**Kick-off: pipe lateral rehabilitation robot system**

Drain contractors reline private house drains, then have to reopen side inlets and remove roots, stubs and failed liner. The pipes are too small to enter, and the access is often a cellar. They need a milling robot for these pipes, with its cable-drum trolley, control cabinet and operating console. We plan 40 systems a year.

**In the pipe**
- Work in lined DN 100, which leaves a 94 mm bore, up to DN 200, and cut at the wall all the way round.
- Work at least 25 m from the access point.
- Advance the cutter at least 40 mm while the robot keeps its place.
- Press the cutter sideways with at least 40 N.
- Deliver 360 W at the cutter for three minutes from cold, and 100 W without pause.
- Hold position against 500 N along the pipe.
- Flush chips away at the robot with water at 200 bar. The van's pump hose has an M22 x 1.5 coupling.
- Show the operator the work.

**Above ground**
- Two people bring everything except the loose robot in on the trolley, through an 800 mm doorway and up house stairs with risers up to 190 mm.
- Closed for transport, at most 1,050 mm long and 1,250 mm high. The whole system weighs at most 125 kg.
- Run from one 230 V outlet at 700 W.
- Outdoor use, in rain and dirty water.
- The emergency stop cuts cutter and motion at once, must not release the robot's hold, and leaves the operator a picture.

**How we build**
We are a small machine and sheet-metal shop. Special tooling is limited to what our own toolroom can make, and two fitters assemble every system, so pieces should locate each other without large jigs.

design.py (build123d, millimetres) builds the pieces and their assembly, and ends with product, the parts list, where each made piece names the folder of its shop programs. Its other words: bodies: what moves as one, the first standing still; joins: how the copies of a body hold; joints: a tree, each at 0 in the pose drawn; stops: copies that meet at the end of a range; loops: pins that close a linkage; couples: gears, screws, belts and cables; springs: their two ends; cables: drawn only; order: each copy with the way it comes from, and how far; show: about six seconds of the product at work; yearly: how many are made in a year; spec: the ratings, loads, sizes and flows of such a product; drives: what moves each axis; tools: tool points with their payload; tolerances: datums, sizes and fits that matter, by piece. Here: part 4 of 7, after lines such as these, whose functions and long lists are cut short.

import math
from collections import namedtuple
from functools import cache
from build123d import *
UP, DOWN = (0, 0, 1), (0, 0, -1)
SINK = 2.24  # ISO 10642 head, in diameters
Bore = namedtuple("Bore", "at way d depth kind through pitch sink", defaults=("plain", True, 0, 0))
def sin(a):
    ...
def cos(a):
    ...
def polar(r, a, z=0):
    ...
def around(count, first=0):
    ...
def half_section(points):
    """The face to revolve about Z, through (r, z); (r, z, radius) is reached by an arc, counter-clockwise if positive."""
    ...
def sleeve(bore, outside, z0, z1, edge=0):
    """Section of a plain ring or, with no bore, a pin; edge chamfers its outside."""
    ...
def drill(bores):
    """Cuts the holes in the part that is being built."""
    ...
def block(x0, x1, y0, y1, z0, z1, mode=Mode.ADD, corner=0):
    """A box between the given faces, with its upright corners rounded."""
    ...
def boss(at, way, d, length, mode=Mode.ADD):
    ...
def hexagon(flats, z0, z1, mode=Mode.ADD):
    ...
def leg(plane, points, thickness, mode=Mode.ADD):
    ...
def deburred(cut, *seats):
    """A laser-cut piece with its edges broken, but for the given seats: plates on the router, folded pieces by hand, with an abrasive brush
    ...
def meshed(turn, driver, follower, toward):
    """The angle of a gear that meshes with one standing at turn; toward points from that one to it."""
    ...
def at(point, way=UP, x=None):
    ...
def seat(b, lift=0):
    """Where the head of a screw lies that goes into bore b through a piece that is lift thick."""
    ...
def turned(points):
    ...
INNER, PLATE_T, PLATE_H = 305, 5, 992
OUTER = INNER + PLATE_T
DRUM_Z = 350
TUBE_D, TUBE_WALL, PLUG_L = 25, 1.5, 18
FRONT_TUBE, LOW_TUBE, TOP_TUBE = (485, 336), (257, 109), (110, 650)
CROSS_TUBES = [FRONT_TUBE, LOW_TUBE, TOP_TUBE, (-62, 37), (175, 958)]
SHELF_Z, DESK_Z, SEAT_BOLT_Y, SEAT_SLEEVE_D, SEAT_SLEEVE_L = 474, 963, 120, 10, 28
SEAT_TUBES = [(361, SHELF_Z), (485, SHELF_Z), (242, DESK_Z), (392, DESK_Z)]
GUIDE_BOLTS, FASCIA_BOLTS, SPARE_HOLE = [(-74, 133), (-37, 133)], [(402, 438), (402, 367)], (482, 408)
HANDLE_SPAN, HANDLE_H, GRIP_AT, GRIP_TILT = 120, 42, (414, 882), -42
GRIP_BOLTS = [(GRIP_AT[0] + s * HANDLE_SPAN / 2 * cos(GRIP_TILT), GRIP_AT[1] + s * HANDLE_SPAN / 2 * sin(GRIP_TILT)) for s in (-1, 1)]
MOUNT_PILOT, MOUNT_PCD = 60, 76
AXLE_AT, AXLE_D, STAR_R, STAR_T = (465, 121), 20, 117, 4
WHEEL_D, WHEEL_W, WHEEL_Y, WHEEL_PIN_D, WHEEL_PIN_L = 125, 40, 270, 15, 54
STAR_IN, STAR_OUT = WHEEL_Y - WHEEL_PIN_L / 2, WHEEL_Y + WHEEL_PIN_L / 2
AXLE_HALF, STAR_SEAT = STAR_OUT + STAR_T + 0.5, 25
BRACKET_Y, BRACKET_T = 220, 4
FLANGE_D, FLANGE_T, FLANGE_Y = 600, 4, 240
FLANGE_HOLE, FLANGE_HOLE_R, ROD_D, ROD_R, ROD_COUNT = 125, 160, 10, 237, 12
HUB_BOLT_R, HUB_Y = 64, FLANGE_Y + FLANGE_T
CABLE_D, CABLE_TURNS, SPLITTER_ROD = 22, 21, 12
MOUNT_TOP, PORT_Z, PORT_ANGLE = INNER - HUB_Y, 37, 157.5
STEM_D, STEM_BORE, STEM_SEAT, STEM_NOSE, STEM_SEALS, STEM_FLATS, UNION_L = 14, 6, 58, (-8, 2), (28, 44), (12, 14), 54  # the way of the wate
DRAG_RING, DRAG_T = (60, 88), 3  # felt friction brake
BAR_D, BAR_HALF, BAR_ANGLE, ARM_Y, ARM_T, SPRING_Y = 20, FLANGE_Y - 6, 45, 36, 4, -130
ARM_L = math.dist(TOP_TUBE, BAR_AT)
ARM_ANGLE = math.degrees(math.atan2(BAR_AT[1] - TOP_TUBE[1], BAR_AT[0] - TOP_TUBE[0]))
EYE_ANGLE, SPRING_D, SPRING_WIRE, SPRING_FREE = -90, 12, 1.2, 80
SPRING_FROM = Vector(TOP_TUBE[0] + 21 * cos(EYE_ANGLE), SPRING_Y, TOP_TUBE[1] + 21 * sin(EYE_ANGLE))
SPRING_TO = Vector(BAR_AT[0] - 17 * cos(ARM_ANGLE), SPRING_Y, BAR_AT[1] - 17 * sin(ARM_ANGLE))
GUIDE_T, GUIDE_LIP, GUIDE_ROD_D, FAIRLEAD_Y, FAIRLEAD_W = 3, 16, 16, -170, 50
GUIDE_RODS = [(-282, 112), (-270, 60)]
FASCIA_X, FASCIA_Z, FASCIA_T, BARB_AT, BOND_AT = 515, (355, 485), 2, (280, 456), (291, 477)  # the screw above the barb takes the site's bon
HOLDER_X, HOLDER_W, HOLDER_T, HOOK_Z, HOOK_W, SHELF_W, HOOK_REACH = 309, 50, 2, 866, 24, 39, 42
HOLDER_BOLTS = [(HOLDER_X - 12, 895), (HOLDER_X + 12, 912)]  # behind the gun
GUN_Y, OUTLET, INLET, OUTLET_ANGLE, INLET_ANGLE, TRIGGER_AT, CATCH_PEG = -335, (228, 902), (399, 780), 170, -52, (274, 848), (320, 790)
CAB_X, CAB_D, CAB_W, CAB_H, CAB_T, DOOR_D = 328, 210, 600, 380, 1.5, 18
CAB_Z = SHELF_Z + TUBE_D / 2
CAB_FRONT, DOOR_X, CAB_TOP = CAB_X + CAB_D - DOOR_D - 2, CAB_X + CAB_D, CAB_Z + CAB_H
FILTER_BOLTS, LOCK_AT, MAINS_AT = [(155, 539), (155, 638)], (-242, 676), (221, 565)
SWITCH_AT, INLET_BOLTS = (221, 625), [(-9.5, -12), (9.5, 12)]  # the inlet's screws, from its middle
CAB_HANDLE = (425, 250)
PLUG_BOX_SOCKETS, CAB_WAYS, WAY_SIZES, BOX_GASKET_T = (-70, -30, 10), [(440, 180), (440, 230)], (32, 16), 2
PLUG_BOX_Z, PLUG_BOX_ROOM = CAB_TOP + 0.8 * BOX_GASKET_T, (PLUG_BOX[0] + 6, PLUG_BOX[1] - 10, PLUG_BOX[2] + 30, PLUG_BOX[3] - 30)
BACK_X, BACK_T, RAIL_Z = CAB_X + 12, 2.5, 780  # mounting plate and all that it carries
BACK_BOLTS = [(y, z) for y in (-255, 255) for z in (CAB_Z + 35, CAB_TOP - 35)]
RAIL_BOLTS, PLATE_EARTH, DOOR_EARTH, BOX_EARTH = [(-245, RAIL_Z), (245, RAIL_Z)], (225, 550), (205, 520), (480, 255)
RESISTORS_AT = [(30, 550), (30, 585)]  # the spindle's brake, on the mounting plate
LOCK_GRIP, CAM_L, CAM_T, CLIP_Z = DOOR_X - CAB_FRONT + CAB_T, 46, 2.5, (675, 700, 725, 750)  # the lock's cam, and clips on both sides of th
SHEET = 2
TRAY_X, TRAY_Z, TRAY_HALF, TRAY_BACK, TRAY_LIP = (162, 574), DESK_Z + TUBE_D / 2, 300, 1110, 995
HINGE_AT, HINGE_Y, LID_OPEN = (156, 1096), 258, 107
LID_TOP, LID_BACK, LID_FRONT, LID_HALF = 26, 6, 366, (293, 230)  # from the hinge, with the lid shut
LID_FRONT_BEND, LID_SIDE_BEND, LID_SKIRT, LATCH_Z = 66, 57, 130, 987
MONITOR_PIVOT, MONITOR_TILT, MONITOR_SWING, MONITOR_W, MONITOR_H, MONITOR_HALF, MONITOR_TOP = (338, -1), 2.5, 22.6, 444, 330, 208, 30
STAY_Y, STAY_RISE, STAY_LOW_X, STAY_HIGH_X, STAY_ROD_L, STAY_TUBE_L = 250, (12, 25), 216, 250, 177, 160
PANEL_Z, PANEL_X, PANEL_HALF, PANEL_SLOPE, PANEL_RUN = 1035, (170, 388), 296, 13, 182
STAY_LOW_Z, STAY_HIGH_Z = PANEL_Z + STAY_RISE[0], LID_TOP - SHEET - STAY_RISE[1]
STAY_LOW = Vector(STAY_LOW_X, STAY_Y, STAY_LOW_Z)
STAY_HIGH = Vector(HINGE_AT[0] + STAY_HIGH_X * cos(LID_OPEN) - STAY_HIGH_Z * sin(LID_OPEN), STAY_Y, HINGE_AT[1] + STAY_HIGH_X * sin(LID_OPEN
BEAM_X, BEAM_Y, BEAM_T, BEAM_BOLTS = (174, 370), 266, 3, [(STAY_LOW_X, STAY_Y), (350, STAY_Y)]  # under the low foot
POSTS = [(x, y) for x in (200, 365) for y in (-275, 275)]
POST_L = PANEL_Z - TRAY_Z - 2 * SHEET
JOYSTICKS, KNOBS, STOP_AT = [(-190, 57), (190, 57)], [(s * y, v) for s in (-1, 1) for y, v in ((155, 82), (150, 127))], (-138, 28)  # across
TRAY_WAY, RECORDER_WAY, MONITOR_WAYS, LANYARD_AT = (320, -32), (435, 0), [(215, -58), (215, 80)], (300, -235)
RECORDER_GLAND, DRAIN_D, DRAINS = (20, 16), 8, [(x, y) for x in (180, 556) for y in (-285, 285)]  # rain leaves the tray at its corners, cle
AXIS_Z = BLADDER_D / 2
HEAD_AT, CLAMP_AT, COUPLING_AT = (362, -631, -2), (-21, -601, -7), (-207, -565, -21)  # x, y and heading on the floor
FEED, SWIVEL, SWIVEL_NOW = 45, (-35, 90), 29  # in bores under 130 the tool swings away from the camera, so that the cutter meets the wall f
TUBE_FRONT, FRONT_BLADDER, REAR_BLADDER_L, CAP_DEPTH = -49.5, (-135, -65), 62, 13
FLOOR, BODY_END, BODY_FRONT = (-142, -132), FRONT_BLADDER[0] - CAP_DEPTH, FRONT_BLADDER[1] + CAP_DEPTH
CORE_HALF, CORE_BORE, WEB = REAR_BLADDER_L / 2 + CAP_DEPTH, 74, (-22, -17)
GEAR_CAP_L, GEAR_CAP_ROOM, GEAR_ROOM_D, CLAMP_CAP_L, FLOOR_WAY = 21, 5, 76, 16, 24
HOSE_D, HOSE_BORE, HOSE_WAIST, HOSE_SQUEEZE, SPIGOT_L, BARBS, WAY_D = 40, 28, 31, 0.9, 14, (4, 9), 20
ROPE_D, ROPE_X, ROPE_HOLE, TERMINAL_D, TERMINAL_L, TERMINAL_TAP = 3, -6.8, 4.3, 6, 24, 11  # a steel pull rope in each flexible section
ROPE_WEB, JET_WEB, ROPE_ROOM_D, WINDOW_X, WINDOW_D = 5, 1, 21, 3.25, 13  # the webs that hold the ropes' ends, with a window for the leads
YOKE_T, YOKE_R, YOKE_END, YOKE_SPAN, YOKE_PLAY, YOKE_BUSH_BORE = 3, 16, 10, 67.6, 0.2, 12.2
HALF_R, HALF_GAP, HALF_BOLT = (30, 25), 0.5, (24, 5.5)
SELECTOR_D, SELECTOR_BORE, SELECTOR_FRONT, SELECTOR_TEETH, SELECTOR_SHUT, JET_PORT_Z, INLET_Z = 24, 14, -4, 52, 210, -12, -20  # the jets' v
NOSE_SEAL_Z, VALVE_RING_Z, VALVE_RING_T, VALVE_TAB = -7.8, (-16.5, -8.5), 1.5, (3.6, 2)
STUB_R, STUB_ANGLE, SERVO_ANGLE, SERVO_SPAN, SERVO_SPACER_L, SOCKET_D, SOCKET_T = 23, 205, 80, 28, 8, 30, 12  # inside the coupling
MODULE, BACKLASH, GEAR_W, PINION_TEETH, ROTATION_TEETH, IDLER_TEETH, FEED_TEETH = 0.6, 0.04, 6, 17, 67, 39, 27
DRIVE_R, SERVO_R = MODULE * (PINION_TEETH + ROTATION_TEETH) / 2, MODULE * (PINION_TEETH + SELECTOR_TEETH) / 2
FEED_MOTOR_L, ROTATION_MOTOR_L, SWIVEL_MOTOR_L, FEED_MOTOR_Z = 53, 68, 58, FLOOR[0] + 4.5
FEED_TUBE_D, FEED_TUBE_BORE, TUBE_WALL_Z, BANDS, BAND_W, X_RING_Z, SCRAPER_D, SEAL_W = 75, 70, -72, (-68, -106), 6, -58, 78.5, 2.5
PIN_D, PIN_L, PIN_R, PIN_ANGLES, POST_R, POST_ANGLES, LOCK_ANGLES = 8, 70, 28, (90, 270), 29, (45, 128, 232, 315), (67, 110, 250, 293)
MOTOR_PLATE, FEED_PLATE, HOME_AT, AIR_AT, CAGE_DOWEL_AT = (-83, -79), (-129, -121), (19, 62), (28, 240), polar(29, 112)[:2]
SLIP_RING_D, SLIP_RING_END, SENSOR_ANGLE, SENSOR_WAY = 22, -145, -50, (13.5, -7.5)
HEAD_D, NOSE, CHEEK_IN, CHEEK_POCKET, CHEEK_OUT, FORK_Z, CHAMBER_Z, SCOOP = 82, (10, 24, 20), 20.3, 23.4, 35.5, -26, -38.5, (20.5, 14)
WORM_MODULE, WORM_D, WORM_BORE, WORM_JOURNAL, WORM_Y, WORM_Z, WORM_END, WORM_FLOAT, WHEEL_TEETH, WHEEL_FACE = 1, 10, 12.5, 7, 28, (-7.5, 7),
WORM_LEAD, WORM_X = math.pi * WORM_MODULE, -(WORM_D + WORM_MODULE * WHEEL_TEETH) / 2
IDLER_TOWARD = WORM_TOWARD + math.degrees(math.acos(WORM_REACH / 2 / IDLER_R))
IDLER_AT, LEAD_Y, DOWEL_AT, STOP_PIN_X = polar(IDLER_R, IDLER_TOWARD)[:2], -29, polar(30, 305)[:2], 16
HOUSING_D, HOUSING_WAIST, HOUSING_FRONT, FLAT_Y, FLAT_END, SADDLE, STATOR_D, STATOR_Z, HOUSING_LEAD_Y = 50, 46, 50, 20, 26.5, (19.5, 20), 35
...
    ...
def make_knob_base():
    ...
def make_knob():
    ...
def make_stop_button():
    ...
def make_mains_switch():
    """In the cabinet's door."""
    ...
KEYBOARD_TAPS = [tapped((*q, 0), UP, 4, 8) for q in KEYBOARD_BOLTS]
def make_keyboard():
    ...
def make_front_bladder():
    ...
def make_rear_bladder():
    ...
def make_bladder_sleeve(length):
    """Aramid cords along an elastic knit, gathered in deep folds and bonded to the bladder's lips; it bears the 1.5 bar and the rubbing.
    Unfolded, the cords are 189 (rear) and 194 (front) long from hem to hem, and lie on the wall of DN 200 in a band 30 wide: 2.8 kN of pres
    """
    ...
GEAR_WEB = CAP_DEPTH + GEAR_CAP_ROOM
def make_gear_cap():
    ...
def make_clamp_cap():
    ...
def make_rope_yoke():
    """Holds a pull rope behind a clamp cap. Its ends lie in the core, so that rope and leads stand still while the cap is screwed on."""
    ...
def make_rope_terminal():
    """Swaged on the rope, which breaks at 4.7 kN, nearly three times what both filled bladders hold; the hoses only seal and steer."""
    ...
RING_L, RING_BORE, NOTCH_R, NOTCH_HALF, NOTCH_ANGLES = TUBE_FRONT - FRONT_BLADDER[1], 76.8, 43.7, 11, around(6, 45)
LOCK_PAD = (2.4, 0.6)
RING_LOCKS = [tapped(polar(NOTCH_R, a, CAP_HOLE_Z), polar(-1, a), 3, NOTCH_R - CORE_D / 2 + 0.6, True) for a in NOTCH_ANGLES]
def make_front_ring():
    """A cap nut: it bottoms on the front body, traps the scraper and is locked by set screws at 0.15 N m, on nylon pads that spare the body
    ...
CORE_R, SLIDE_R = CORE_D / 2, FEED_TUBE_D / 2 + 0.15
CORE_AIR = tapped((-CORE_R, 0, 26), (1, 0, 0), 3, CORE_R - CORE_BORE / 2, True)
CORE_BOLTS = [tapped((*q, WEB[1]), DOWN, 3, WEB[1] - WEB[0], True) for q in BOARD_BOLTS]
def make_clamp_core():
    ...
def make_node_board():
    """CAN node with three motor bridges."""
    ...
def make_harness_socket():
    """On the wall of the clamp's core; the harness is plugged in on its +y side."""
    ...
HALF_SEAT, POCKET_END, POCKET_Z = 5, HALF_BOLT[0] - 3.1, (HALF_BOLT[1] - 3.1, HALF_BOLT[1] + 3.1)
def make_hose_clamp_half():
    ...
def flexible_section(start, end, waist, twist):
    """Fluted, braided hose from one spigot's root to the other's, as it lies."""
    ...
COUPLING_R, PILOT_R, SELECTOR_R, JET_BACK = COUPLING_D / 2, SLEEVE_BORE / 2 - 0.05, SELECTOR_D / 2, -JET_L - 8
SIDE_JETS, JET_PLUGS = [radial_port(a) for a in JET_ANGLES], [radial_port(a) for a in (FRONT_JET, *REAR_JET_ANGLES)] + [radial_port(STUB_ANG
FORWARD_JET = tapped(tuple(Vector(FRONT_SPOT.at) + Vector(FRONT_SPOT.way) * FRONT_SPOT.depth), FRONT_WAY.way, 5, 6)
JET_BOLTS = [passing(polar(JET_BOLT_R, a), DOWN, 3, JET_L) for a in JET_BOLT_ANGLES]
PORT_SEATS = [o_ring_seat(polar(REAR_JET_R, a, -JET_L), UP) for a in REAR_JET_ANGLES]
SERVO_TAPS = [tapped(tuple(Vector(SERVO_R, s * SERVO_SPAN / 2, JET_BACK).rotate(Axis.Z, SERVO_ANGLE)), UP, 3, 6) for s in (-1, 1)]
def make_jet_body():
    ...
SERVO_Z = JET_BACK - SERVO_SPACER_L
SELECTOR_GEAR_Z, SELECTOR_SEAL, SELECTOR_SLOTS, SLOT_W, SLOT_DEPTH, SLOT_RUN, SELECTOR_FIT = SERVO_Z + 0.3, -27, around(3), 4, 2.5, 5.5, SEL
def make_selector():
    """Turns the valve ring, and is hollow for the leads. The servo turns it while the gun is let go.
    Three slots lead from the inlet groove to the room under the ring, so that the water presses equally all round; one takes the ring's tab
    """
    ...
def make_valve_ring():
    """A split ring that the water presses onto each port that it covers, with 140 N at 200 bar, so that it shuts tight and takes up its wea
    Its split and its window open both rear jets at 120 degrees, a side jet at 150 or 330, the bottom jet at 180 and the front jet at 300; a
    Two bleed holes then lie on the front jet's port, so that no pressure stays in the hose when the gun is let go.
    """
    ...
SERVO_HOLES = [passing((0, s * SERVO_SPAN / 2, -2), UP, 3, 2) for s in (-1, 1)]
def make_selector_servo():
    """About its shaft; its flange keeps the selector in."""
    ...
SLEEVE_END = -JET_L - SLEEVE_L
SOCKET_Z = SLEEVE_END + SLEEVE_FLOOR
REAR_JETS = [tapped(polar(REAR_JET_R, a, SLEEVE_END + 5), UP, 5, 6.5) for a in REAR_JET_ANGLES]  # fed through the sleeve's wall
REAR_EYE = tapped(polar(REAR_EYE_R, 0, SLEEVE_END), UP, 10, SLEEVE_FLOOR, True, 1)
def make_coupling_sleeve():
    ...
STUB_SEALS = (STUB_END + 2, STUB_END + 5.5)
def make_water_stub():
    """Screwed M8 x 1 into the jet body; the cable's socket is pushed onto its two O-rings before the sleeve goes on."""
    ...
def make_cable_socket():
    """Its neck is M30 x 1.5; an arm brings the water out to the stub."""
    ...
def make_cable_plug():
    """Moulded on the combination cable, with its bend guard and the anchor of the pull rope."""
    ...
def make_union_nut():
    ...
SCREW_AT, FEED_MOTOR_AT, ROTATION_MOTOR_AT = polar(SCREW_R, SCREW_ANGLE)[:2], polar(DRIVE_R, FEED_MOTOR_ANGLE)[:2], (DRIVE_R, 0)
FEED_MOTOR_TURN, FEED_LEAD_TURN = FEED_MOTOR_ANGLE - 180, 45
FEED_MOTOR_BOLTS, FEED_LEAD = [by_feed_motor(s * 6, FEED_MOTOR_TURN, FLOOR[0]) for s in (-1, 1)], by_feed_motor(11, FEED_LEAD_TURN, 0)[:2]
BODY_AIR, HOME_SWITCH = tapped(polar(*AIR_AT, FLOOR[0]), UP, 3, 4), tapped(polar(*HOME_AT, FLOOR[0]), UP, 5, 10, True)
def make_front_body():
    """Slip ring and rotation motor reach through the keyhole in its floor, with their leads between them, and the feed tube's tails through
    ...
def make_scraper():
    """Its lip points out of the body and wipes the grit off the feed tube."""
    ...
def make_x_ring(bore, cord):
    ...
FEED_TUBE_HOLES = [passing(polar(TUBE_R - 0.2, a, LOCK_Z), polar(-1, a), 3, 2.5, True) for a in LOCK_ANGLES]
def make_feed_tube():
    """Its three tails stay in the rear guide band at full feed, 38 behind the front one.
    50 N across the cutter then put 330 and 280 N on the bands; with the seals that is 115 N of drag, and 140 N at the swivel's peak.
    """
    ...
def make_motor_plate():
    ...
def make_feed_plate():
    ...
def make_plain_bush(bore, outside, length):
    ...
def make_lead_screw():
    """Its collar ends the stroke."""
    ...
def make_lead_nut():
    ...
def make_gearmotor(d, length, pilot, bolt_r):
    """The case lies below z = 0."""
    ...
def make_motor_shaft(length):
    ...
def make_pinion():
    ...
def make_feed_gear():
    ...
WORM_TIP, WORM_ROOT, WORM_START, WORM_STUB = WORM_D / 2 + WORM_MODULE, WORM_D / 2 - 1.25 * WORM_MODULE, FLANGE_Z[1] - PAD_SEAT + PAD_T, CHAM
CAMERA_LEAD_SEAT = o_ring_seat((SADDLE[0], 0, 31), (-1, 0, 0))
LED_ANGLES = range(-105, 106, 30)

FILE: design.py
def make_camera_bezel():
    _, z0, z1 = CAMERA_Z
    with BuildPart() as p:
        leg(Plane.XY.offset(z0), [(SADDLE[0], -13, 2), (CAMERA_X + 13, -13, 12.9), (CAMERA_X + 13, 13, 12.9), (SADDLE[0], 13, 2)], z1 - z0)
        drill([Bore((CAMERA_X + 1, 0, z1), DOWN, 9, 1.5, "flat", False), Bore((*WIPER_AT, z1), DOWN, 2.04, 5, "flat", False)])
        drill([Bore((CAMERA_X + 1 + 7.5 * cos(a), 7.5 * sin(a), z1), DOWN, 2.4, 0.6, "flat", False) for a in LED_ANGLES])
        drill([Bore((CAMERA_X + 11 * cos(a), 11 * sin(a), z1), DOWN, 2, 0.8, "flat", False) for a in (-112, -35, 35, 112)])  # the screws of its front plate
    return p.part


def make_wiper():
    with BuildPart() as p:
        boss((0, 0, -4.98), UP, 2, 6)
        boss((0, 0, 0.05), UP, 4, 1.6)
        block(-0.8, 0.8, -17, 0, 0.05, 1.6)
    return p.part


# ================================================================ standard parts
@cache
def make_screw(head, d, length):
    """ISO 4762 "cap", ISO 7380 "button", ISO 10642 "sunk" or ISO 4026 "set"."""
    r, cap, button = d / 2, {2: 3.8, 2.5: 4.5, 3: 5.5, 4: 7, 5: 8.5, 6: 10}, {3: 5.7, 4: 7.6, 5: 9.5, 6: 10.5}
    top = {"cap": lambda: [(r, 0), (cap[d] / 2, 0), (cap[d] / 2, 0.9 * d), (cap[d] / 2 - 0.1 * d, d)],
           "button": lambda: [(r, 0), (button[d] / 2, 0), (button[d] / 2, 0.08 * d), (0.42 * d, 0.55 * d, d)],
           "sunk": lambda: [(r, r - SINK * r), (SINK * r, 0)], "set": lambda: [(r, 0)]}[head]()
    crown = top[-1][1]
    with BuildPart() as p:
        revolve(half_section([(0, -length), (0.8 * r, -length), (r, 0.1 * d - length), *top, (0, crown)]), Axis.Z)
        hexagon(d * {"cap": 0.8, "set": 0.5}.get(head, 0.63), crown - d * (0.55 if head == "cap" else 0.4), crown, Mode.SUBTRACT)
    return p.part


@cache
def make_nut(d, flats, height):
    with BuildPart() as p:
        hexagon(flats, 0, height)
        boss((0, 0, 0), UP, d, height, Mode.SUBTRACT)
    return p.part


def make_hexagon_bolt(d, flats, height, length):
    """ISO 4017."""
    with BuildPart() as p:
        hexagon(flats, 0, height)
        revolve(half_section([(0, -length), (0.85 * d / 2, -length), (d / 2, 0.6 - length), (d / 2, 0), (0, 0)]), Axis.Z)
    return p.part


def make_ring(bore, outside, width, edge=0):
    return turned(sleeve(bore, outside, 0, width, edge))


def make_grommet(hole):
    r = hole / 2
    return turned([(r - 2.5, -1.5), (r + 1.2, -1.5), (r + 1.2, 0), (r, 0), (r, SHEET), (r + 2.5, SHEET), (r + 2, SHEET + 1.5), (r - 2.5, SHEET + 1.5)])


def make_race(bore, outside, width, inner, flange=0):
    """The inner or the outer ring of a ball bearing."""
    middle = bore + 0.32 * (outside - bore)
    if inner:
        return make_ring(bore, middle, width)
    lip = [(outside / 2, width - 1), (flange / 2, width - 1), (flange / 2, width)] if flange else [(outside / 2, width)]
    shield = outside / 2 - 0.16 * (outside - bore) + 0.6
    return turned([(middle / 2 + 0.02, 0.3), (shield, 0.3), (shield, 0), (outside / 2, 0), *lip, (shield, width), (shield, width - 0.3), (middle / 2 + 0.02, width - 0.3)])


def make_floating_race(bore, outside, width, inner):
    middle = bore + 0.32 * (outside - bore)
    with BuildPart() as p:
        add(make_race(bore, outside, width, inner))
        play = 0.02 if inner else 0
        revolve(half_section(sleeve(middle - 1.2 - 2 * play, middle + 1, width / 2 - 1 - play, width / 2 + 1 + play)), Axis.Z, mode=Mode.SUBTRACT if inner else Mode.ADD)
    return p.part


def make_circlip(bore, outside, width, lug=0):
    with BuildPart() as p:
        add(make_ring(bore, outside, width))
        if lug:
            revolve(Rot(0, 0, 68) * half_section(sleeve(bore, bore + 2 * lug, 0, width)), Axis.Z, 44)
            drill([Bore(polar((bore + lug) / 2, a), UP, 2, width) for a in (76, 104)])
        block(-2, 2, 0, outside, 0, width, Mode.SUBTRACT)
    return p.part


def make_wave_washer(bore, outside, t, height):
    """Three waves."""
    rims = [Edge.make_spline([polar(d / 2, a, (height - t) * sin(1.5 * a) ** 2) for a in around(24)], periodic=True, parameters=list(range(25))) for d in (bore, outside)]
    with BuildPart() as p:
        add(Solid.extrude(Face.make_surface_from_curves(*rims), (0, 0, t)))
    return p.part


def make_clinch_nut(d, shank, outside, height):
    return turned([(d / 2, -0.9), (shank / 2, -0.9), (shank / 2, 0), (outside / 2, 0), (outside / 2, height), (d / 2, height)])


def make_slotted_nut(d, outside, height):
    with BuildPart() as p:
        add(make_ring(d, outside, height, 0.4))
        for a in around(4):
            boss(polar(outside / 2, a), UP, 3, height, Mode.SUBTRACT)
    return p.part


def make_jet_nozzle():
    with BuildPart() as p:
        add(make_screw("set", 5, 5))
        boss((0, 0, 0), DOWN, 1.5, 5, Mode.SUBTRACT)
    return p.part


def make_o_ring(bore, cord):
    with BuildPart() as p:
        Torus((bore + cord) / 2, cord / 2)
    return p.part


def make_spacer(length, stud=0):
    """Hexagon spacer M3: tapped at both ends, or with a stud below."""
    with BuildPart() as p:
        hexagon(5.5, 0, length)
        if stud:
            boss((0, 0, 0), DOWN, 3, stud)
        drill([Bore((0, 0, length), DOWN, 3, min(8, length - 1), "flat", False)] + ([] if stud else [Bore((0, 0, 0), UP, 3, 8, "flat", False)]))
    return p.part


# ================================================================ places
SIDES = (-1, 1)  # near, far
FLIP = Rot(180, 0, 0)


def side(y):
    """For flat pieces drawn in x and z; they stand from y toward -y."""
    return Plane.XZ.offset(-y).location


def outward(s, q, y):
    return at((q[0], s * y, q[1]), (0, s, 0), (1, 0, 0))


def on_floor(x, y, heading):
    return at((x, y, AXIS_Z), polar(1, heading), UP)


def turn(a):
    return Rot(0, 0, a)


def world(place, *point):
    return tuple(round(v, 3) for v in (place * Pos(*point)).position)


def way(place, *direction):
    return tuple(round(v, 5) for v in (place * Pos(*direction)).position - place.position)


PLATES = [side(-INNER), side(OUTER)]
SEAT_HEADS = [at((x, s * SEAT_BOLT_Y, z + TUBE_D / 2 - SEAT_SLEEVE_L), DOWN) for x, z in SEAT_TUBES for s in SIDES]
STARS = [outward(s, AXLE_AT, STAR_IN) * turn(90 + 90 * s) for s in SIDES]
WHEELS = [star * Pos(polar(STAR_R, a, WHEEL_PIN_L / 2)) for star in STARS for a in STAR_ANGLES]
MOUNTS = [outward(s, (0, DRUM_Z), HUB_Y) * turn(90 + 90 * s) for s in SIDES]
HUBS = [MOUNTS[0], MOUNTS[1] * turn(30)]
PORTS = [mount * turn(PORT_ANGLE) for mount in MOUNTS]
DRUM = side(0) * Pos(0, DRUM_Z)
SPLITTER = DRUM * turn(ROD_ANGLES[SPLITTER_ROD - 1]) * Pos(0, 0, FLANGE_Y - 1) * Rot(180, 0, 0)
RETAINER = side(0) * Pos(*TOP_TUBE) * turn(ARM_ANGLE)
COLLARS = [outward(s, TOP_TUBE, ARM_Y + ARM_T + 0.3 + COLLAR_W / 2) for s in SIDES]
GUIDE_MID, GUIDE_TILT = [sum(v) / 2 for v in zip(*GUIDE_RODS)], math.degrees(math.atan2(GUIDE_RODS[0][1] - GUIDE_RODS[1][1], GUIDE_RODS[0][0] - GUIDE_RODS[1][0]))
FAIRLEAD_AT = side(FAIRLEAD_Y) * Pos(*GUIDE_MID) * turn(GUIDE_TILT)
FAIRLEAD_HALVES = [FAIRLEAD_AT, FAIRLEAD_AT * FLIP]
GUN = side(GUN_Y)
GUN_OUT, GUN_IN = GUN * at((*OUTLET, 0), polar(1, OUTLET_ANGLE)), GUN * at((*INLET, 0), polar(1, INLET_ANGLE))
HOSE_ENDS = [GUN_OUT * Pos(0, 0, 46 + 30), GUN_IN * Pos(0, 0, 42), at((270, -178, 18), (1, 0, 0))]
BACK = at((BACK_X, 0, 0), (1, 0, 0), (0, 1, 0))
RAIL = BACK * Pos(0, RAIL_Z, BACK_T)
DOOR = at((DOOR_X, 0, 0), (1, 0, 0), (0, 1, 0))
LOCK = DOOR * Pos(*LOCK_AT)
DOOR_CLIPS = [at((DOOR_X - CAB_T, 215, z), (-1, 0, 0), (0, 1, 0)) for z in CLIP_Z]
WALL_CLIPS = [at((450, CAB_W / 2 - CAB_T, z), (0, -1, 0), (-1, 0, 0)) for z in CLIP_Z]
LID = Pos(HINGE_AT[0], 0, HINGE_AT[1]) * Rot(0, -LID_OPEN, 0)
MONITOR = LID * Pos(MONITOR_PIVOT[0], 0, MONITOR_PIVOT[1]) * Rot(0, -MONITOR_TILT, 0)
LEVER = MONITOR * at((LEVER_X, -MONITOR_HALF, 2), (0, -1, 0), (1, 0, 0))
LID_HANDLE = LID * LID_SKIRT_PLANE.location * Pos(0, LID_HANDLE_DROP, SHEET)
LATCH = LID * LID_TAB_PLANE.location * Pos(0, LATCH_DROP, SHEET)
DESK = SLOPE.location * Pos(0, 0, SHEET)
STAY_WAY = (STAY_HIGH - STAY_LOW).normalized()
STAY_X = Vector(0, 1, 0).cross(STAY_WAY)

HEAD, CLAMP, COUPLING = on_floor(*HEAD_AT), on_floor(*CLAMP_AT), on_floor(*COUPLING_AT)
TOOL = HEAD * Rot(0, SWIVEL_NOW, 0)
CAPS = [HEAD * Pos(0, 0, FRONT_BLADDER[0]) * FLIP, CLAMP * Pos(0, 0, REAR_BLADDER_L / 2), CLAMP * Pos(0, 0, -REAR_BLADDER_L / 2) * FLIP]
SPIGOTS = [CAPS[0] * Pos(0, 0, GEAR_CAP_L), CAPS[1] * Pos(0, 0, CLAMP_CAP_L), CAPS[2] * Pos(0, 0, CLAMP_CAP_L), COUPLING]
ROPE_ENDS = [(CAPS[0] * Pos(0, 0, GEAR_WEB), ROPE_WEB), *[(cap * Pos(0, 0, CAP_DEPTH - YOKE_T), YOKE_T) for cap in CAPS[1:]], (COUPLING * Pos(0, 0, JET_WEB), ROPE_WEB)]
HALVES = [root * turn(a) for root in SPIGOTS for a in (60, 240)]
TRUNNIONS = [TOOL * at((0, 0, 0), (0, s, 0), UP) for s in (1, -1)]
COVERS = [HEAD, HEAD * turn(180)]
BOARD_Z = WEB[1] + SPACER_L
WORM_TURN = -WHEEL_TEETH * ((SWIVEL_NOW + 90 + 180 / WHEEL_TEETH) % (360 / WHEEL_TEETH) - 180 / WHEEL_TEETH)
IDLER_TURN = meshed(WORM_TURN, PINION_TEETH, IDLER_TEETH, math.degrees(math.atan2(IDLER_AT[1] - WORM_Y, IDLER_AT[0] - WORM_X)))
WORM_AXIS = HEAD * Pos(WORM_X, WORM_Y) * turn(WORM_TURN)
SWIVEL_SHAFT = HEAD * turn(meshed(IDLER_TURN, IDLER_TEETH, PINION_TEETH, IDLER_TOWARD + 180))
ROTATION_SHAFT = HEAD * Pos(*ROTATION_MOTOR_AT) * turn(meshed(0, ROTATION_TEETH, PINION_TEETH, 0))
FEED_SHAFT = HEAD * Pos(*FEED_MOTOR_AT) * turn(meshed(0, FEED_TEETH, FEED_TEETH, math.degrees(math.atan2(FEED_MOTOR_AT[1] - SCREW_AT[1], FEED_MOTOR_AT[0] - SCREW_AT[0]))))
SCREW_AXIS = HEAD * Pos(*SCREW_AT)
SELECTOR_AXIS, SERVO, STUB = COUPLING * turn(SELECTOR_SHUT), COUPLING * turn(SERVO_ANGLE) * Pos(SERVO_R, 0, SERVO_Z), COUPLING * turn(STUB_ANGLE) * Pos(STUB_R, 0)
SERVO_SHAFT = SERVO * turn(meshed(SELECTOR_SHUT, SELECTOR_TEETH, PINION_TEETH, SERVO_ANGLE) - SERVO_ANGLE)
HARNESS_SOCKET, ROTATION_SENSOR, SWIVEL_SENSOR = CLAMP * turn(HARNESS_ANGLE), HEAD * Pos(0, 0, FEED_PLATE[1]) * turn(SENSOR_ANGLE), HEAD * at((0, -CHEEK_POCKET, 0), (0, -1, 0), (1, 0, 0))
CAB_FLOOR, BOX_PLUG_L = [Pos(*q, CAB_Z + CAB_T) for q in CAB_WAYS], 30
DRUM_PLUG, FRONT_RING_AT = Pos(*CAB_WAYS[0], CAB_Z - 6) * FLIP, HEAD * Pos(0, 0, FRONT_BLADDER[1])
NOZZLES = [COUPLING * seat(b, -sunk) for holes, sunk in ((SIDE_JETS, 0.3), ([FORWARD_JET, *REAR_JETS], 0)) for b in holes]
CHEEK_FRAMES, BLADDERS = [HEAD * at((0, 0, 0), (0, s, 0)) for s in (1, -1)], [CLAMP, HEAD * Pos(0, 0, sum(FRONT_BLADDER) / 2)]
FEED_GEAR_Z, SWIVEL_GEAR_Z = FLOOR[0] - 1 - GEAR_W, WORM_STUB - GEAR_W
DEVICES = {"Residual-current breaker": (-210, 36, 90, 70), "Stop relay": (-175, 23, 100, 110), "Contactor": (-136, 45, 80, 85), "PLC": (-52, 110, 100, 75),
           "Supply 24 V": (29, 48, 125, 127), "Supply 48 V": (105, 86, 125, 125), "Air valves": (190, 60, 90, 60), "Circuit breaker": (235, 27, 90, 70),
           "Compressor relay": (-239, 18, 90, 70)}  # along the rail, width, height, depth


def device(name):
    return RAIL * Pos(DEVICES[name][0], 0) * make_rail_device(*DEVICES[name][1:])


def copies(piece, places):
    return [place * piece for place in places]


def screws(head, d, length, places):
    return copies(make_screw(head, d, length), places)


if __name__ == "__main__":
    TUBES = CROSS_TUBES + SEAT_TUBES
    handle, pinion, feed_gear = make_handle(), make_pinion(), make_feed_gear()
    assembly = Compound(children=[
        PLATES[0] * deburred(make_near_side_plate(), *[b for b in plate_holes(True) if b.kind == "tapped"]),  # Near side plate-1
        PLATES[1] * deburred(make_far_side_plate()),  # Far side plate-1
        *copies(make_cross_tube(), [outward(1, q, 0) for q in CROSS_TUBES]),  # Cross tube
        *copies(make_seat_tube(), [outward(1, q, 0) for q in SEAT_TUBES]),  # Seat tube
        *copies(make_seat_sleeve(), [q * Pos(0, 0, -SEAT_SLEEVE_L / 2) for q in SEAT_HEADS]),  # Seat sleeve
        *copies(make_tube_plug(), [outward(s, q, INNER) for s in SIDES for q in TUBES]),  # Tube plug
        *screws("sunk", 6, 20, [outward(s, q, OUTER) for s in SIDES for q in TUBES]),  # Tube screw
        *copies(make_axle_bracket(), [side(-BRACKET_Y), side(BRACKET_Y + BRACKET_T)]),  # Axle bracket
        outward(1, AXLE_AT, 0) * make_axle(),  # Axle-1
        *copies(make_star_hub(), STARS),  # Star hub
        *copies(make_star_plate(), [star * q for q in (Rot(0, 180, 0), Pos(0, 0, WHEEL_PIN_L)) for star in STARS]),  # Star plate
        *copies(make_wheel_pin(), WHEELS),  # Wheel pin
        *copies(make_wheel_rim(), WHEELS),  # Wheel rim
        *copies(make_tyre(), WHEELS),  # Tyre
        *screws("sunk", 5, 16, [wheel * q * Pos(0, 0, WHEEL_PIN_L / 2 + STAR_T) for q in (FLIP, Pos()) for wheel in WHEELS]),  # Wheel screw
        *copies(make_axle_cap(), [outward(s, AXLE_AT, AXLE_HALF) for s in SIDES]),  # Axle cap
        *screws("sunk", 8, 20, [outward(s, AXLE_AT, AXLE_HALF + 6) for s in SIDES]),  # Axle screw
        *copies(deburred(make_drum_flange()), [Pos(0, y, 0) * DRUM for y in (-FLANGE_Y, HUB_Y)]),  # Drum flange
        *copies(make_tie_rod(), [DRUM * Pos(polar(ROD_R, a)) for a in ROD_ANGLES]),  # Tie rod
        *screws("cap", 5, 16, [mount * Pos(polar(ROD_R, a)) for mount in MOUNTS for a in ROD_ANGLES]),  # Rod screw
        *copies(make_drum_hub(), HUBS),  # Drum hub
        *screws("button", 5, 16, [hub * seat(b) for hub in HUBS for b in HUB_BOLTS]),  # Hub screw
        *copies(make_nut(5, 8, 4.7), [hub * Pos(*b.at[:2], -FLANGE_T) * FLIP for hub in HUBS for b in HUB_BOLTS]),  # Hub nut
        *copies(make_race(25, 47, 12, True), [mount * Pos(0, 0, 12) for mount in MOUNTS]),  # Drum bearing inner
        *copies(make_race(25, 47, 12, False), [mount * Pos(0, 0, 12) for mount in MOUNTS]),  # Drum bearing outer
        PORTS[0] * make_hub_mount(),  # Hub mount-1
        PORTS[1] * make_far_hub_mount(),  # Far hub mount-1
        *screws("sunk", 5, 16, [mount * Pos(polar(MOUNT_PCD / 2, a, MOUNT_TOP + PLATE_T)) for mount in MOUNTS for a in around(8)]),  # Mount screw
        PORTS[0] * seat(MOUNT_BLANK) * make_screw("cap", 5, 6),  # Blanking screw-1
        PORTS[0] * seat(MOUNT_PORT) * make_fitting(14, 17, 14, 8, 75, 14),  # Hub water fitting-1
        PORTS[1] * seat(GLAND_PORT) * make_fitting(20, 22, 21, 13, 26, 9),  # Hub gland-1
        PORTS[1] * seat(STEM_LOCK, -0.5) * make_screw("set", 6, 12),  # Stem lock screw-1
        PORTS[1] * Pos(0, 0, MOUNT_FACE) * make_mount_cap(),  # Mount cap-1
        PORTS[0] * Pos(0, 0, STEM_HEAD) * make_hexagon_bolt(8, 13, 5.3, 12),  # Stem screw-1
        PORTS[0] * turn(90) * make_water_stem(),  # Water stem-1
        *copies(make_o_ring(11.5, 1.5), [MOUNTS[0] * Pos(0, 0, z + 1) for z in STEM_SEALS]),  # Stem O-ring
        MOUNTS[0] * Pos(0, 0, STEM_NOSE[0] - 0.575) * make_o_ring(6, 1.5),  # Nose O-ring-1
        HUBS[0] * make_water_union(),  # Water union-1
        MOUNTS[0] * make_union_rotor(),  # Union rotor-1
        MOUNTS[0] * Pos(0, 0, 11.5 - DRAG_T) * make_drag_ring(),  # Drag ring-1
        *copies(make_fitting(12, 17, 15, 7, 40, 11.5), [HUBS[0] * seat(UNION_OUTLET), SPLITTER * seat(SPLITTER_PORT)]),  # Drum water fitting
        HUBS[1] * make_drum_slip_ring(),  # Drum slip ring-1
        PORTS[1] * make_slip_ring_stem(),  # Slip ring stem-1
        *screws("cap", 4, 10, [hub * seat(b, 4) for hub in HUBS for b in SLIP_RING_BOLTS]),  # Hub unit screw
        DRUM * make_cable_coil(),  # Cable coil-1
        SPLITTER * make_cable_splitter(),  # Cable splitter-1
        SPLITTER * seat(SPLITTER_LOCK) * make_screw("set", 5, 8),  # Splitter screw-1
        *copies(make_retainer_arm(), [RETAINER * Pos(0, 0, z) for z in (ARM_Y, -ARM_Y - ARM_T)]),  # Retainer arm
        RETAINER * Pos(ARM_L, 0) * make_retainer_bar(),  # Retainer bar-1
        *copies(make_collar(), COLLARS),  # Collar
        *screws("set", 8, 8, [collar * seat(COLLAR_TAP, 0.5) for collar in COLLARS]),  # Collar screw
        side(SPRING_Y) * Pos(*TOP_TUBE) * turn(EYE_ANGLE) * make_spring_collar(),  # Spring collar-1
        RETAINER * Pos(ARM_L, 0) * seat(ANCHOR_TAP) * make_spring_anchor(),  # Spring anchor-1
        at(SPRING_FROM, SPRING_TO - SPRING_FROM) * make_retainer_spring(),  # Retainer spring-1
        side(-GUIDE_HALF) * make_near_guide_arm(),  # Near guide arm-1
        side(INNER) * make_far_guide_arm(),  # Far guide arm-1
        *copies(make_guide_rod(), [outward(1, q, 0) for q in GUIDE_RODS]),  # Guide rod
        *copies(make_fairlead_half(), FAIRLEAD_HALVES),  # Fairlead half
        *screws("cap", 5, 35, [FAIRLEAD_HALVES[0] * seat(b) for b in FAIRLEAD_BOLTS]),  # Fairlead screw
        *copies(make_nut(5, 8, 4.7), [FAIRLEAD_HALVES[1] * seat(b) for b in FAIRLEAD_BOLTS]),  # Fairlead nut
        deburred(make_fascia()),  # Fascia-1
        *screws("sunk", 5, 16, [outward(s, q, OUTER) for s in SIDES for q in GUIDE_BOLTS + FASCIA_BOLTS]),  # Frame screw
        *copies(make_nut(5, 8, 4.7), [outward(s, q, INNER - t) * FLIP for s in SIDES for bolts, t in ((GUIDE_BOLTS, GUIDE_T), (FASCIA_BOLTS, FASCIA_T)) for q in bolts]),  # Frame nut
        at((FASCIA_X, *BARB_AT), (1, 0, 0)) * make_air_barb(),  # Air barb-1
        at((FASCIA_X - FASCIA_T, *BARB_AT), (-1, 0, 0)) * make_nut(10, 14, 4),  # Barb nut-1
        at((FASCIA_X, *BOND_AT), (1, 0, 0)) * make_screw("button", 5, 10),  # Fascia screw-1
        at((FASCIA_X - FASCIA_T, *BOND_AT), (-1, 0, 0)) * make_nut(5, 8, 4.7),  # Fascia nut-1
        *copies(handle, [outward(s, GRIP_AT, OUTER) * turn(-s * GRIP_TILT) for s in SIDES] + [Pos(CAB_HANDLE[0], s * CAB_HANDLE[1], CAB_TOP) for s in SIDES] + [LID_HANDLE]),  # Handle
        *screws("button", 6, 14, [outward(s, q, INNER) * FLIP for s in SIDES for q in GRIP_BOLTS]),  # Grip screw
        *screws("button", 6, 10, [place * Pos(a * HANDLE_SPAN / 2, 0, -t) * FLIP for place, t in [(Pos(CAB_HANDLE[0], s * CAB_HANDLE[1], CAB_TOP), CAB_T) for s in SIDES] + [(LID_HANDLE, SHEET)] for a in SIDES]),  # Handle screw

        side(-OUTER) * Pos(HOLDER_X, 0) * make_gun_holder(),  # Gun holder-1
        *screws("button", 5, 8, [outward(-1, q, OUTER + HOLDER_T) for q in HOLDER_BOLTS]),  # Holder screw
        GUN * make_gun_body(),  # Gun body-1
        GUN * make_gun_trigger(),  # Gun trigger-1
        GUN * make_gun_catch(),  # Gun catch-1
        GUN_OUT * make_gun_coupler(),  # Gun coupler-1
        GUN_OUT * Pos(0, 0, 46) * make_nipple(30),  # Gun nipple-1
        GUN_IN * make_nipple(42),  # Gun swivel-1
        *copies(make_hose_nut(), HOSE_ENDS),  # Hose nut
        *copies(make_hose_ferrule(), HOSE_ENDS),  # Hose ferrule

        make_enclosure(),  # Enclosure-1
        make_cabinet_door(),  # Cabinet door-1
        LOCK * make_door_lock(),  # Door lock-1
        LOCK * make_lock_insert(),  # Lock insert-1
        LOCK * make_lock_cam(),  # Lock cam-1
        LOCK * seat(CAM_TAP, 0.1) * make_screw("button", 5, 6),  # Cam screw-1
        DOOR * Pos(*LOCK_AT, -CAB_T) * FLIP * make_nut(20, 24, 4),  # Lock nut-1
        DOOR * Pos(*MAINS_AT) * make_mains_inlet(),  # Mains inlet-1
        *screws("button", 3, 8, [DOOR * Pos(*MAINS_AT) * Pos(*q, 3) for q in INLET_BOLTS]),  # Inlet screw
        *copies(make_nut(3, 5.5, 2.4), [DOOR * Pos(*MAINS_AT) * Pos(*q, -CAB_T) * FLIP for q in INLET_BOLTS]),  # Inlet nut
        DOOR * Pos(*SWITCH_AT) * make_mains_switch(),  # Mains switch-1
        make_unit(DOOR_X - CAB_T - 55, DOOR_X - CAB_T, -112, 89, 525, 832, CONVERTER_TAPS),  # Spindle converter-1
        make_unit(DOOR_X - CAB_T - 35, DOOR_X - CAB_T, 130, 180, 529, 648, FILTER_TAPS),  # Mains filter-1
        *screws("button", 4, 10, [seat(b, CAB_T) for b in CONVERTER_TAPS + FILTER_TAPS]),  # Door screw
        make_plug_box(),  # Plug box-1
        Pos(0, 0, CAB_TOP) * make_plug_box_gasket(),  # Plug box gasket-1
        *copies(make_fitting(16, 19, 18, 0, BOX_PLUG_L, 6), [seat(b) for b in BOX_SOCKET_TAPS]),  # Console connector
        CAB_FLOOR[0] * make_fitting(32, 36, 30, 0, 15, 14.5),  # Drum socket-1
        Pos(*CAB_WAYS[0], CAB_Z) * FLIP * make_nut(32, 36, 5),  # Drum socket nut-1
        DRUM_PLUG * make_drum_plug(),  # Drum plug-1
        CAB_FLOOR[1] * make_fitting(16, 19, 18, 8, 22, 8),  # Air gland-1
        Pos(*CAB_WAYS[1], CAB_Z) * FLIP * make_nut(16, 19, 4),  # Air gland nut-1
        make_compressor(),  # Compressor-1
        *screws("button", 5, 10, [seat(b, PLUG_BOX_Z - CAB_TOP + CAB_T) for b in PLUG_BOX_TAPS] + [seat(b, CAB_T) for b in COMPRESSOR_TAPS]),  # Cabinet screw
        BACK * make_mounting_plate(),  # Mounting plate-1
        *screws("button", 6, 10, [BACK * Pos(*q, BACK_T) for q in BACK_BOLTS]),  # Plate screw
        RAIL * make_din_rail(),  # DIN rail-1
        *copies(make_clinch_nut(4, 5.4, 7.9, 2), [BACK * Pos(*b.at[:2]) * FLIP for b in PLATE_NUTS]),  # Plate nut
        *screws("button", 4, 6, [BACK * seat(b, 1) for b in PLATE_NUTS[:2]]),  # Rail screw
        BACK * seat(PLATE_NUTS[2]) * make_screw("button", 4, 6),  # Earth screw-1
        *copies(make_brake_resistor(), [BACK * Pos(*q, BACK_T) for q in RESISTORS_AT]),  # Brake resistor
        *screws("button", 4, 8, [BACK * seat(b, 3) for b in PLATE_NUTS[3:]]),  # Resistor screw
        *copies(make_nut(5, 8, 4.7), [Pos(*BOX_EARTH, CAB_Z + CAB_T + 3), DOOR * Pos(*DOOR_EARTH, -CAB_T - 3) * FLIP]),  # Earth nut
        *copies(make_cable_clip(), DOOR_CLIPS + WALL_CLIPS),  # Cable clip
        device("Residual-current breaker"),  # Residual-current breaker-1
        device("Stop relay"),  # Stop relay-1
        device("Contactor"),  # Contactor-1
        device("PLC"),  # PLC-1
        device("Supply 24 V"),  # Supply 24 V-1
        device("Supply 48 V"),  # Supply 48 V-1
        device("Air valves"),  # Air valves-1
        device("Circuit breaker"),  # Circuit breaker-1
        device("Compressor relay"),  # Compressor relay-1
        *copies(make_rail_device(8, 50, 45), [RAIL * Pos(DEVICES["Supply 48 V"][0] + s * (DEVICES["Supply 48 V"][1] / 2 + 4), 0) for s in SIDES]),  # End clamp
        *screws("cap", 6, 35, SEAT_HEADS),  # Seat screw

        deburred(make_console_tray(), KEEPER_SEAT),  # Console tray-1
        Pos(*TRAY_WAY, TRAY_Z) * make_grommet(WAY_SIZES[0]),  # Large grommet-1
        *copies(make_grommet(WAY_SIZES[1]), [Pos(*q, PANEL_Z - SHEET) for q in MONITOR_WAYS]),  # Grommet
        *copies(make_clinch_nut(6, 8.7, 11, 4), [Pos(*q, TRAY_Z + SHEET) for q in DESK_BOLTS]),  # Tray nut
        make_video_recorder(),  # Video recorder-1
        seat(RECORDER_ENTRY, SHEET) * make_fitting(RECORDER_GLAND[0], 24, 21, 11, RECORDER_GLAND[1], 10),  # Recorder gland-1
        at((TRAY_X[1], 0, LATCH_Z), (1, 0, 0), (0, 1, 0)) * make_latch_keeper(),  # Latch keeper-1
        *copies(make_panel_post(), [Pos(*q, TRAY_Z + SHEET + POST_L / 2) for q in POSTS]),  # Panel post
        deburred(make_control_panel()),  # Control panel-1
        *screws("button", 4, 8, [seat(b, SHEET) for b in RECORDER_TAPS] + [DESK * seat(b, SHEET) for b in KEYBOARD_TAPS]),  # Console screw
        *screws("button", 4, 10, [at((*q, z), w) for z, w in ((TRAY_Z, DOWN), (PANEL_Z, UP)) for q in POSTS]),  # Post screw
        Pos(*LANYARD_AT, PANEL_Z) * make_screw("button", 4, 8),  # Lanyard screw-1
        Pos(*LANYARD_AT, PANEL_Z - SHEET) * FLIP * make_nut(4, 7, 3.2),  # Lanyard nut-1
        DESK * make_keyboard(),  # Keyboard-1
        *copies(make_joystick(), [DESK * Pos(-y, v) for y, v in JOYSTICKS]),  # Joystick
        *copies(make_knob_base(), [DESK * Pos(-y, v) for y, v in KNOBS]),  # Knob base
        *copies(make_knob(), [DESK * Pos(-y, v) * turn(60) for y, v in KNOBS]),  # Knob
        DESK * Pos(-STOP_AT[0], STOP_AT[1]) * make_stop_button(),  # Emergency stop button-1
        *copies(make_nut(22, 26, 4), [DESK * Pos(-y, v, -SHEET) * FLIP for y, v in JOYSTICKS + KNOBS + [STOP_AT]] + [DOOR * Pos(*SWITCH_AT, -CAB_T) * FLIP]),  # Panel nut
        *copies(make_hinge_leaf(), [Pos(HINGE_AT[0], s * HINGE_Y, HINGE_AT[1]) for s in SIDES]),  # Hinge leaf
        *copies(make_hinge_arm(), [LID * Pos(0, s * HINGE_Y) for s in SIDES]),  # Hinge arm
        *screws("button", 4, 8, [at((TRAY_X[0], *q), (-1, 0, 0)) for q in HINGE_WALL_BOLTS]),  # Hinge screw
        make_stay_beam(),  # Stay beam-1
        *copies(make_clinch_nut(5, 6.4, 8.7, 2), [Pos(*q, BEAM_Z[0] + BEAM_T) for q in BEAM_BOLTS]),  # Beam nut
        *screws("button", 5, 10, [at((*q, TRAY_Z), DOWN) for q in BEAM_BOLTS]),  # Beam screw
        *screws("button", 4, 10, [at((*q, BEAM_Z[1] - BEAM_T), DOWN) for q in STAY_PANEL_BOLTS]),  # Stay screw
        LID * deburred(make_console_lid(), LATCH_SEAT),  # Console lid-1
        *screws("button", 4, 8, [LID * Pos(*q, LID_TOP) for q in HINGE_LID_BOLTS + PIVOT_LID_BOLTS + STAY_LID_BOLTS]),  # Lid screw
        LATCH * make_latch_body(),  # Latch body-1
        LATCH * make_latch_knob(),  # Latch knob-1
        MONITOR * make_monitor(),  # Monitor-1
        MONITOR * make_monitor_glass(),  # Monitor glass-1
        MONITOR * make_monitor_gasket(),  # Monitor gasket-1
        *screws("button", 4, 6, [MONITOR * Pos(MONITOR_TOP - x, s * (MONITOR_W / 2 - 7), -14.5) * FLIP for s in SIDES for x in MONITOR_STUDS]),  # Monitor screw
        *copies(make_pivot_bracket(), [LID * Pos(MONITOR_PIVOT[0], s * (MONITOR_HALF + 7), MONITOR_PIVOT[1]) for s in SIDES]),  # Pivot bracket
        *copies(make_pivot_stud(), [MONITOR * at((0, s * MONITOR_HALF, 0), (0, s, 0)) for s in SIDES]),  # Pivot stud
        LEVER * make_clamp_lever(),  # Monitor lever-1
        Pos(STAY_LOW) * make_stay_foot(0),  # Low stay foot-1
        LID * Pos(STAY_HIGH_X, STAY_Y, STAY_HIGH_Z) * Rot(0, 180, 0) * make_stay_foot(1),  # High stay foot-1
        *copies(make_stay_pin(), [at(q, (0, 1, 0)) for q in (STAY_LOW, STAY_HIGH)]),  # Stay pin
        at(STAY_LOW, STAY_WAY, STAY_X) * make_stay_rod(),  # Stay rod-1
        at(STAY_HIGH, -STAY_WAY, -STAY_X) * make_stay_tube(),  # Stay tube-1

        COUPLING * make_jet_body(),  # Jet body-1
        COUPLING * make_coupling_sleeve(),  # Coupling sleeve-1
        COUPLING * Pos(0, 0, JET_BACK + 4) * make_o_ring(57.5, 1.5),  # Coupling O-ring-1
        *screws("cap", 3, 30, [COUPLING * seat(b) for b in JET_BOLTS]),  # Coupling screw
        *copies(make_o_ring(4, 1), [place * seat(b, -b.depth / 2) for place, b in [(COUPLING, b) for b in PORT_SEATS] + [(TOOL, CAMERA_LEAD_SEAT)]]),  # Port O-ring
        SELECTOR_AXIS * make_selector(),  # Selector-1
        SELECTOR_AXIS * make_valve_ring(),  # Valve ring-1
        COUPLING * Pos(0, 0, SELECTOR_SEAL + 1) * make_o_ring(21.5, 1.5),  # Selector O-ring-1
        COUPLING * Pos(0, 0, NOSE_SEAL_Z + 1) * make_o_ring(23.5, 1.5),  # Jet body O-ring-1
        *copies(make_spacer(SERVO_SPACER_L, 5), [COUPLING * seat(b) for b in SERVO_TAPS]),  # Servo spacer
        SERVO * make_selector_servo(),  # Selector servo-1
        SERVO_SHAFT * make_motor_shaft(SELECTOR_GEAR_Z + GEAR_W - SERVO_Z),  # Servo shaft-1
        *screws("cap", 3, 6, [SERVO * seat(b) for b in SERVO_HOLES]),  # Servo screw
        STUB * make_water_stub(),  # Water stub-1
        STUB * Pos(0, 0, JET_BACK + 0.4) * make_o_ring(8, 1),  # Stub collar O-ring-1
        *copies(make_o_ring(6, 1), [STUB * Pos(0, 0, z + 0.65) for z in STUB_SEALS]),  # Stub O-ring
        *copies(make_jet_nozzle(), NOZZLES),  # Jet nozzle
        *screws("set", 5, 4, [COUPLING * seat(b, -0.3) for b in JET_PLUGS]),  # Jet plug
        COUPLING * seat(REAR_EYE) * turn(30) * make_fitting(10, 11, 10, 0, 6, 22),  # Rear camera-1
        COUPLING * turn(STUB_ANGLE) * make_cable_socket(),  # Cable socket-1
        COUPLING * Pos(0, 0, SOCKET_Z + 0.575) * make_o_ring(31.5, 1.5),  # Socket O-ring-1
        COUPLING * Pos(0, 0, SLEEVE_END - 5) * make_slotted_nut(SOCKET_D, 37, 5),  # Socket nut-1
        COUPLING * make_cable_plug(),  # Cable plug-1
        COUPLING * make_union_nut(),  # Union nut-1
        flexible_section(SPIGOTS[3], SPIGOTS[2], HOSE_D - 3, 36),  # Rear flexible section-1
        flexible_section(SPIGOTS[1], SPIGOTS[0], HOSE_WAIST, 72),  # Front flexible section-1
        *copies(make_hose_clamp_half(), HALVES),  # Hose clamp half
        *screws("cap", 3, 12, [half * at((HALF_SEAT, *HALF_BOLT), (1, 0, 0)) for half in HALVES]),  # Clamp screw
        *copies(make_rope_yoke(), [place for place, _ in ROPE_ENDS[1:3]]),  # Rope yoke
        *copies(make_ring(YOKE_BUSH_BORE, WINDOW_D - 0.06, YOKE_T), [place * Pos(WINDOW_X, 0) for place, _ in ROPE_ENDS[1:3]]),  # Yoke bush
        *copies(make_rope_terminal(), [place * Pos(ROPE_X, 0, t) for place, t in ROPE_ENDS]),  # Rope terminal
        *screws("cap", 4, 12, [place * Pos(ROPE_X, 0) * FLIP for place, _ in ROPE_ENDS]),  # Rope screw
        CLAMP * make_clamp_core(),  # Clamp core-1
        BLADDERS[0] * make_rear_bladder(),  # Rear bladder-1
        BLADDERS[0] * make_bladder_sleeve(REAR_BLADDER_L),  # Rear bladder sleeve-1
        HARNESS_SOCKET * make_harness_socket(),  # Harness socket-1
        *copies(make_clamp_cap(), CAPS[1:]),  # Clamp cap
        *copies(make_spacer(SPACER_L, 5), [CLAMP * seat(b) for b in CORE_BOLTS]),  # Board spacer
        CLAMP * Pos(0, 0, BOARD_Z) * make_node_board(),  # Node board-1
        *screws("button", 3, 6, [CLAMP * Pos(*q, BOARD_Z + BOARD_T) for q in BOARD_BOLTS]),  # Board screw
        *copies(make_fitting(3, 4.5, 3, 1.5, 7, 3), [CLAMP * at((0.1 - CORE_BORE / 2, 0, CORE_AIR.at[2]), (1, 0, 0)), HEAD * seat(BODY_AIR)]),  # Air fitting

        HEAD * make_front_body(),  # Front body-1
        BLADDERS[1] * make_front_bladder(),  # Front bladder-1
        BLADDERS[1] * make_bladder_sleeve(FRONT_BLADDER[1] - FRONT_BLADDER[0]),  # Front bladder sleeve-1
        FRONT_RING_AT * make_front_ring(),  # Front ring-1
        *copies(make_ring(0, *LOCK_PAD), [FRONT_RING_AT * seat(b, CORE_R - NOTCH_R) for b in RING_LOCKS]),  # Lock pad
        *screws("set", 3, 3, [FRONT_RING_AT * seat(b, CORE_R + LOCK_PAD[1] + 3 - NOTCH_R) for b in RING_LOCKS]),  # Ring lock screw
        CAPS[0] * make_gear_cap(),  # Gear cap-1
        HEAD * Pos(0, 0, BODY_FRONT) * make_scraper(),  # Scraper-1
        HEAD * Pos(0, 0, X_RING_Z + SEAL_W / 2) * make_x_ring(FEED_TUBE_D, 2),  # Feed seal-1
        *copies(make_ring(FEED_TUBE_D + 0.04, 77, BAND_W), [HEAD * Pos(0, 0, z) for z in BANDS]),  # Guide band
        HEAD * Pos(*FEED_MOTOR_AT, FEED_MOTOR_Z) * turn(FEED_MOTOR_TURN) * FLIP * make_gearmotor(16, FEED_MOTOR_L, 6, 6),  # Feed gearmotor-1
        FEED_SHAFT * Pos(0, 0, FEED_MOTOR_Z) * FLIP * make_motor_shaft(FEED_MOTOR_Z - FEED_GEAR_Z),  # Feed motor shaft-1
        *screws("cap", 2, 6, [HEAD * Pos(*q[:2], q[2] + 2.1) * FLIP for q in FEED_MOTOR_BOLTS]),  # Feed motor screw
        *copies(feed_gear, [q * Pos(0, 0, FEED_GEAR_Z) for q in (FEED_SHAFT, SCREW_AXIS)]),  # Feed gear
        *copies(make_race(4, 13, 5, True), screw_seats := [SCREW_AXIS * Pos(0, 0, FLOOR[1] - 4), SCREW_AXIS * Pos(0, 0, FLOOR[0] + 4) * FLIP]),  # Screw bearing inner
        *copies(make_race(4, 13, 5, False, 15), screw_seats),  # Screw bearing outer
        SCREW_AXIS * Pos(0, 0, FLOOR[0] + 4) * make_ring(4.1, 6.5, 2),  # Bearing spacer-1
        SCREW_AXIS * make_lead_screw(),  # Lead screw-1
        SCREW_AXIS * Pos(0, 0, FEED_GEAR_Z) * FLIP * make_nut(4, 7, 3.2),  # Lead screw lock nut-1
        SCREW_AXIS * make_lead_nut(),  # Lead nut-1
        HEAD * seat(HOME_SWITCH) * make_fitting(5, 6, 4.5, 0, 6, 10),  # Home switch-1
        HEAD * Pos(polar(*HOME_AT, FEED_PLATE[0])) * make_ring(0, 4, 2, 0.2),  # Home magnet-1
        *copies(make_ring(0, PIN_D, PIN_L, 1), [HEAD * Pos(polar(PIN_R, a, FLOOR[0] - 1)) for a in PIN_ANGLES]),  # Guide pin
        *copies(make_plain_bush(PIN_D, PIN_D + 2, 8), [HEAD * Pos(polar(PIN_R, a, FEED_PLATE[0])) for a in PIN_ANGLES]),  # Pin bush
        HEAD * make_feed_tube(),  # Feed tube-1
        HEAD * make_feed_plate(),  # Feed plate-1
        *screws("sunk", 3, 8, [HEAD * seat(b, -0.05) for b in FEED_TUBE_HOLES]),  # Feed tube screw
        HEAD * make_motor_plate(),  # Motor plate-1
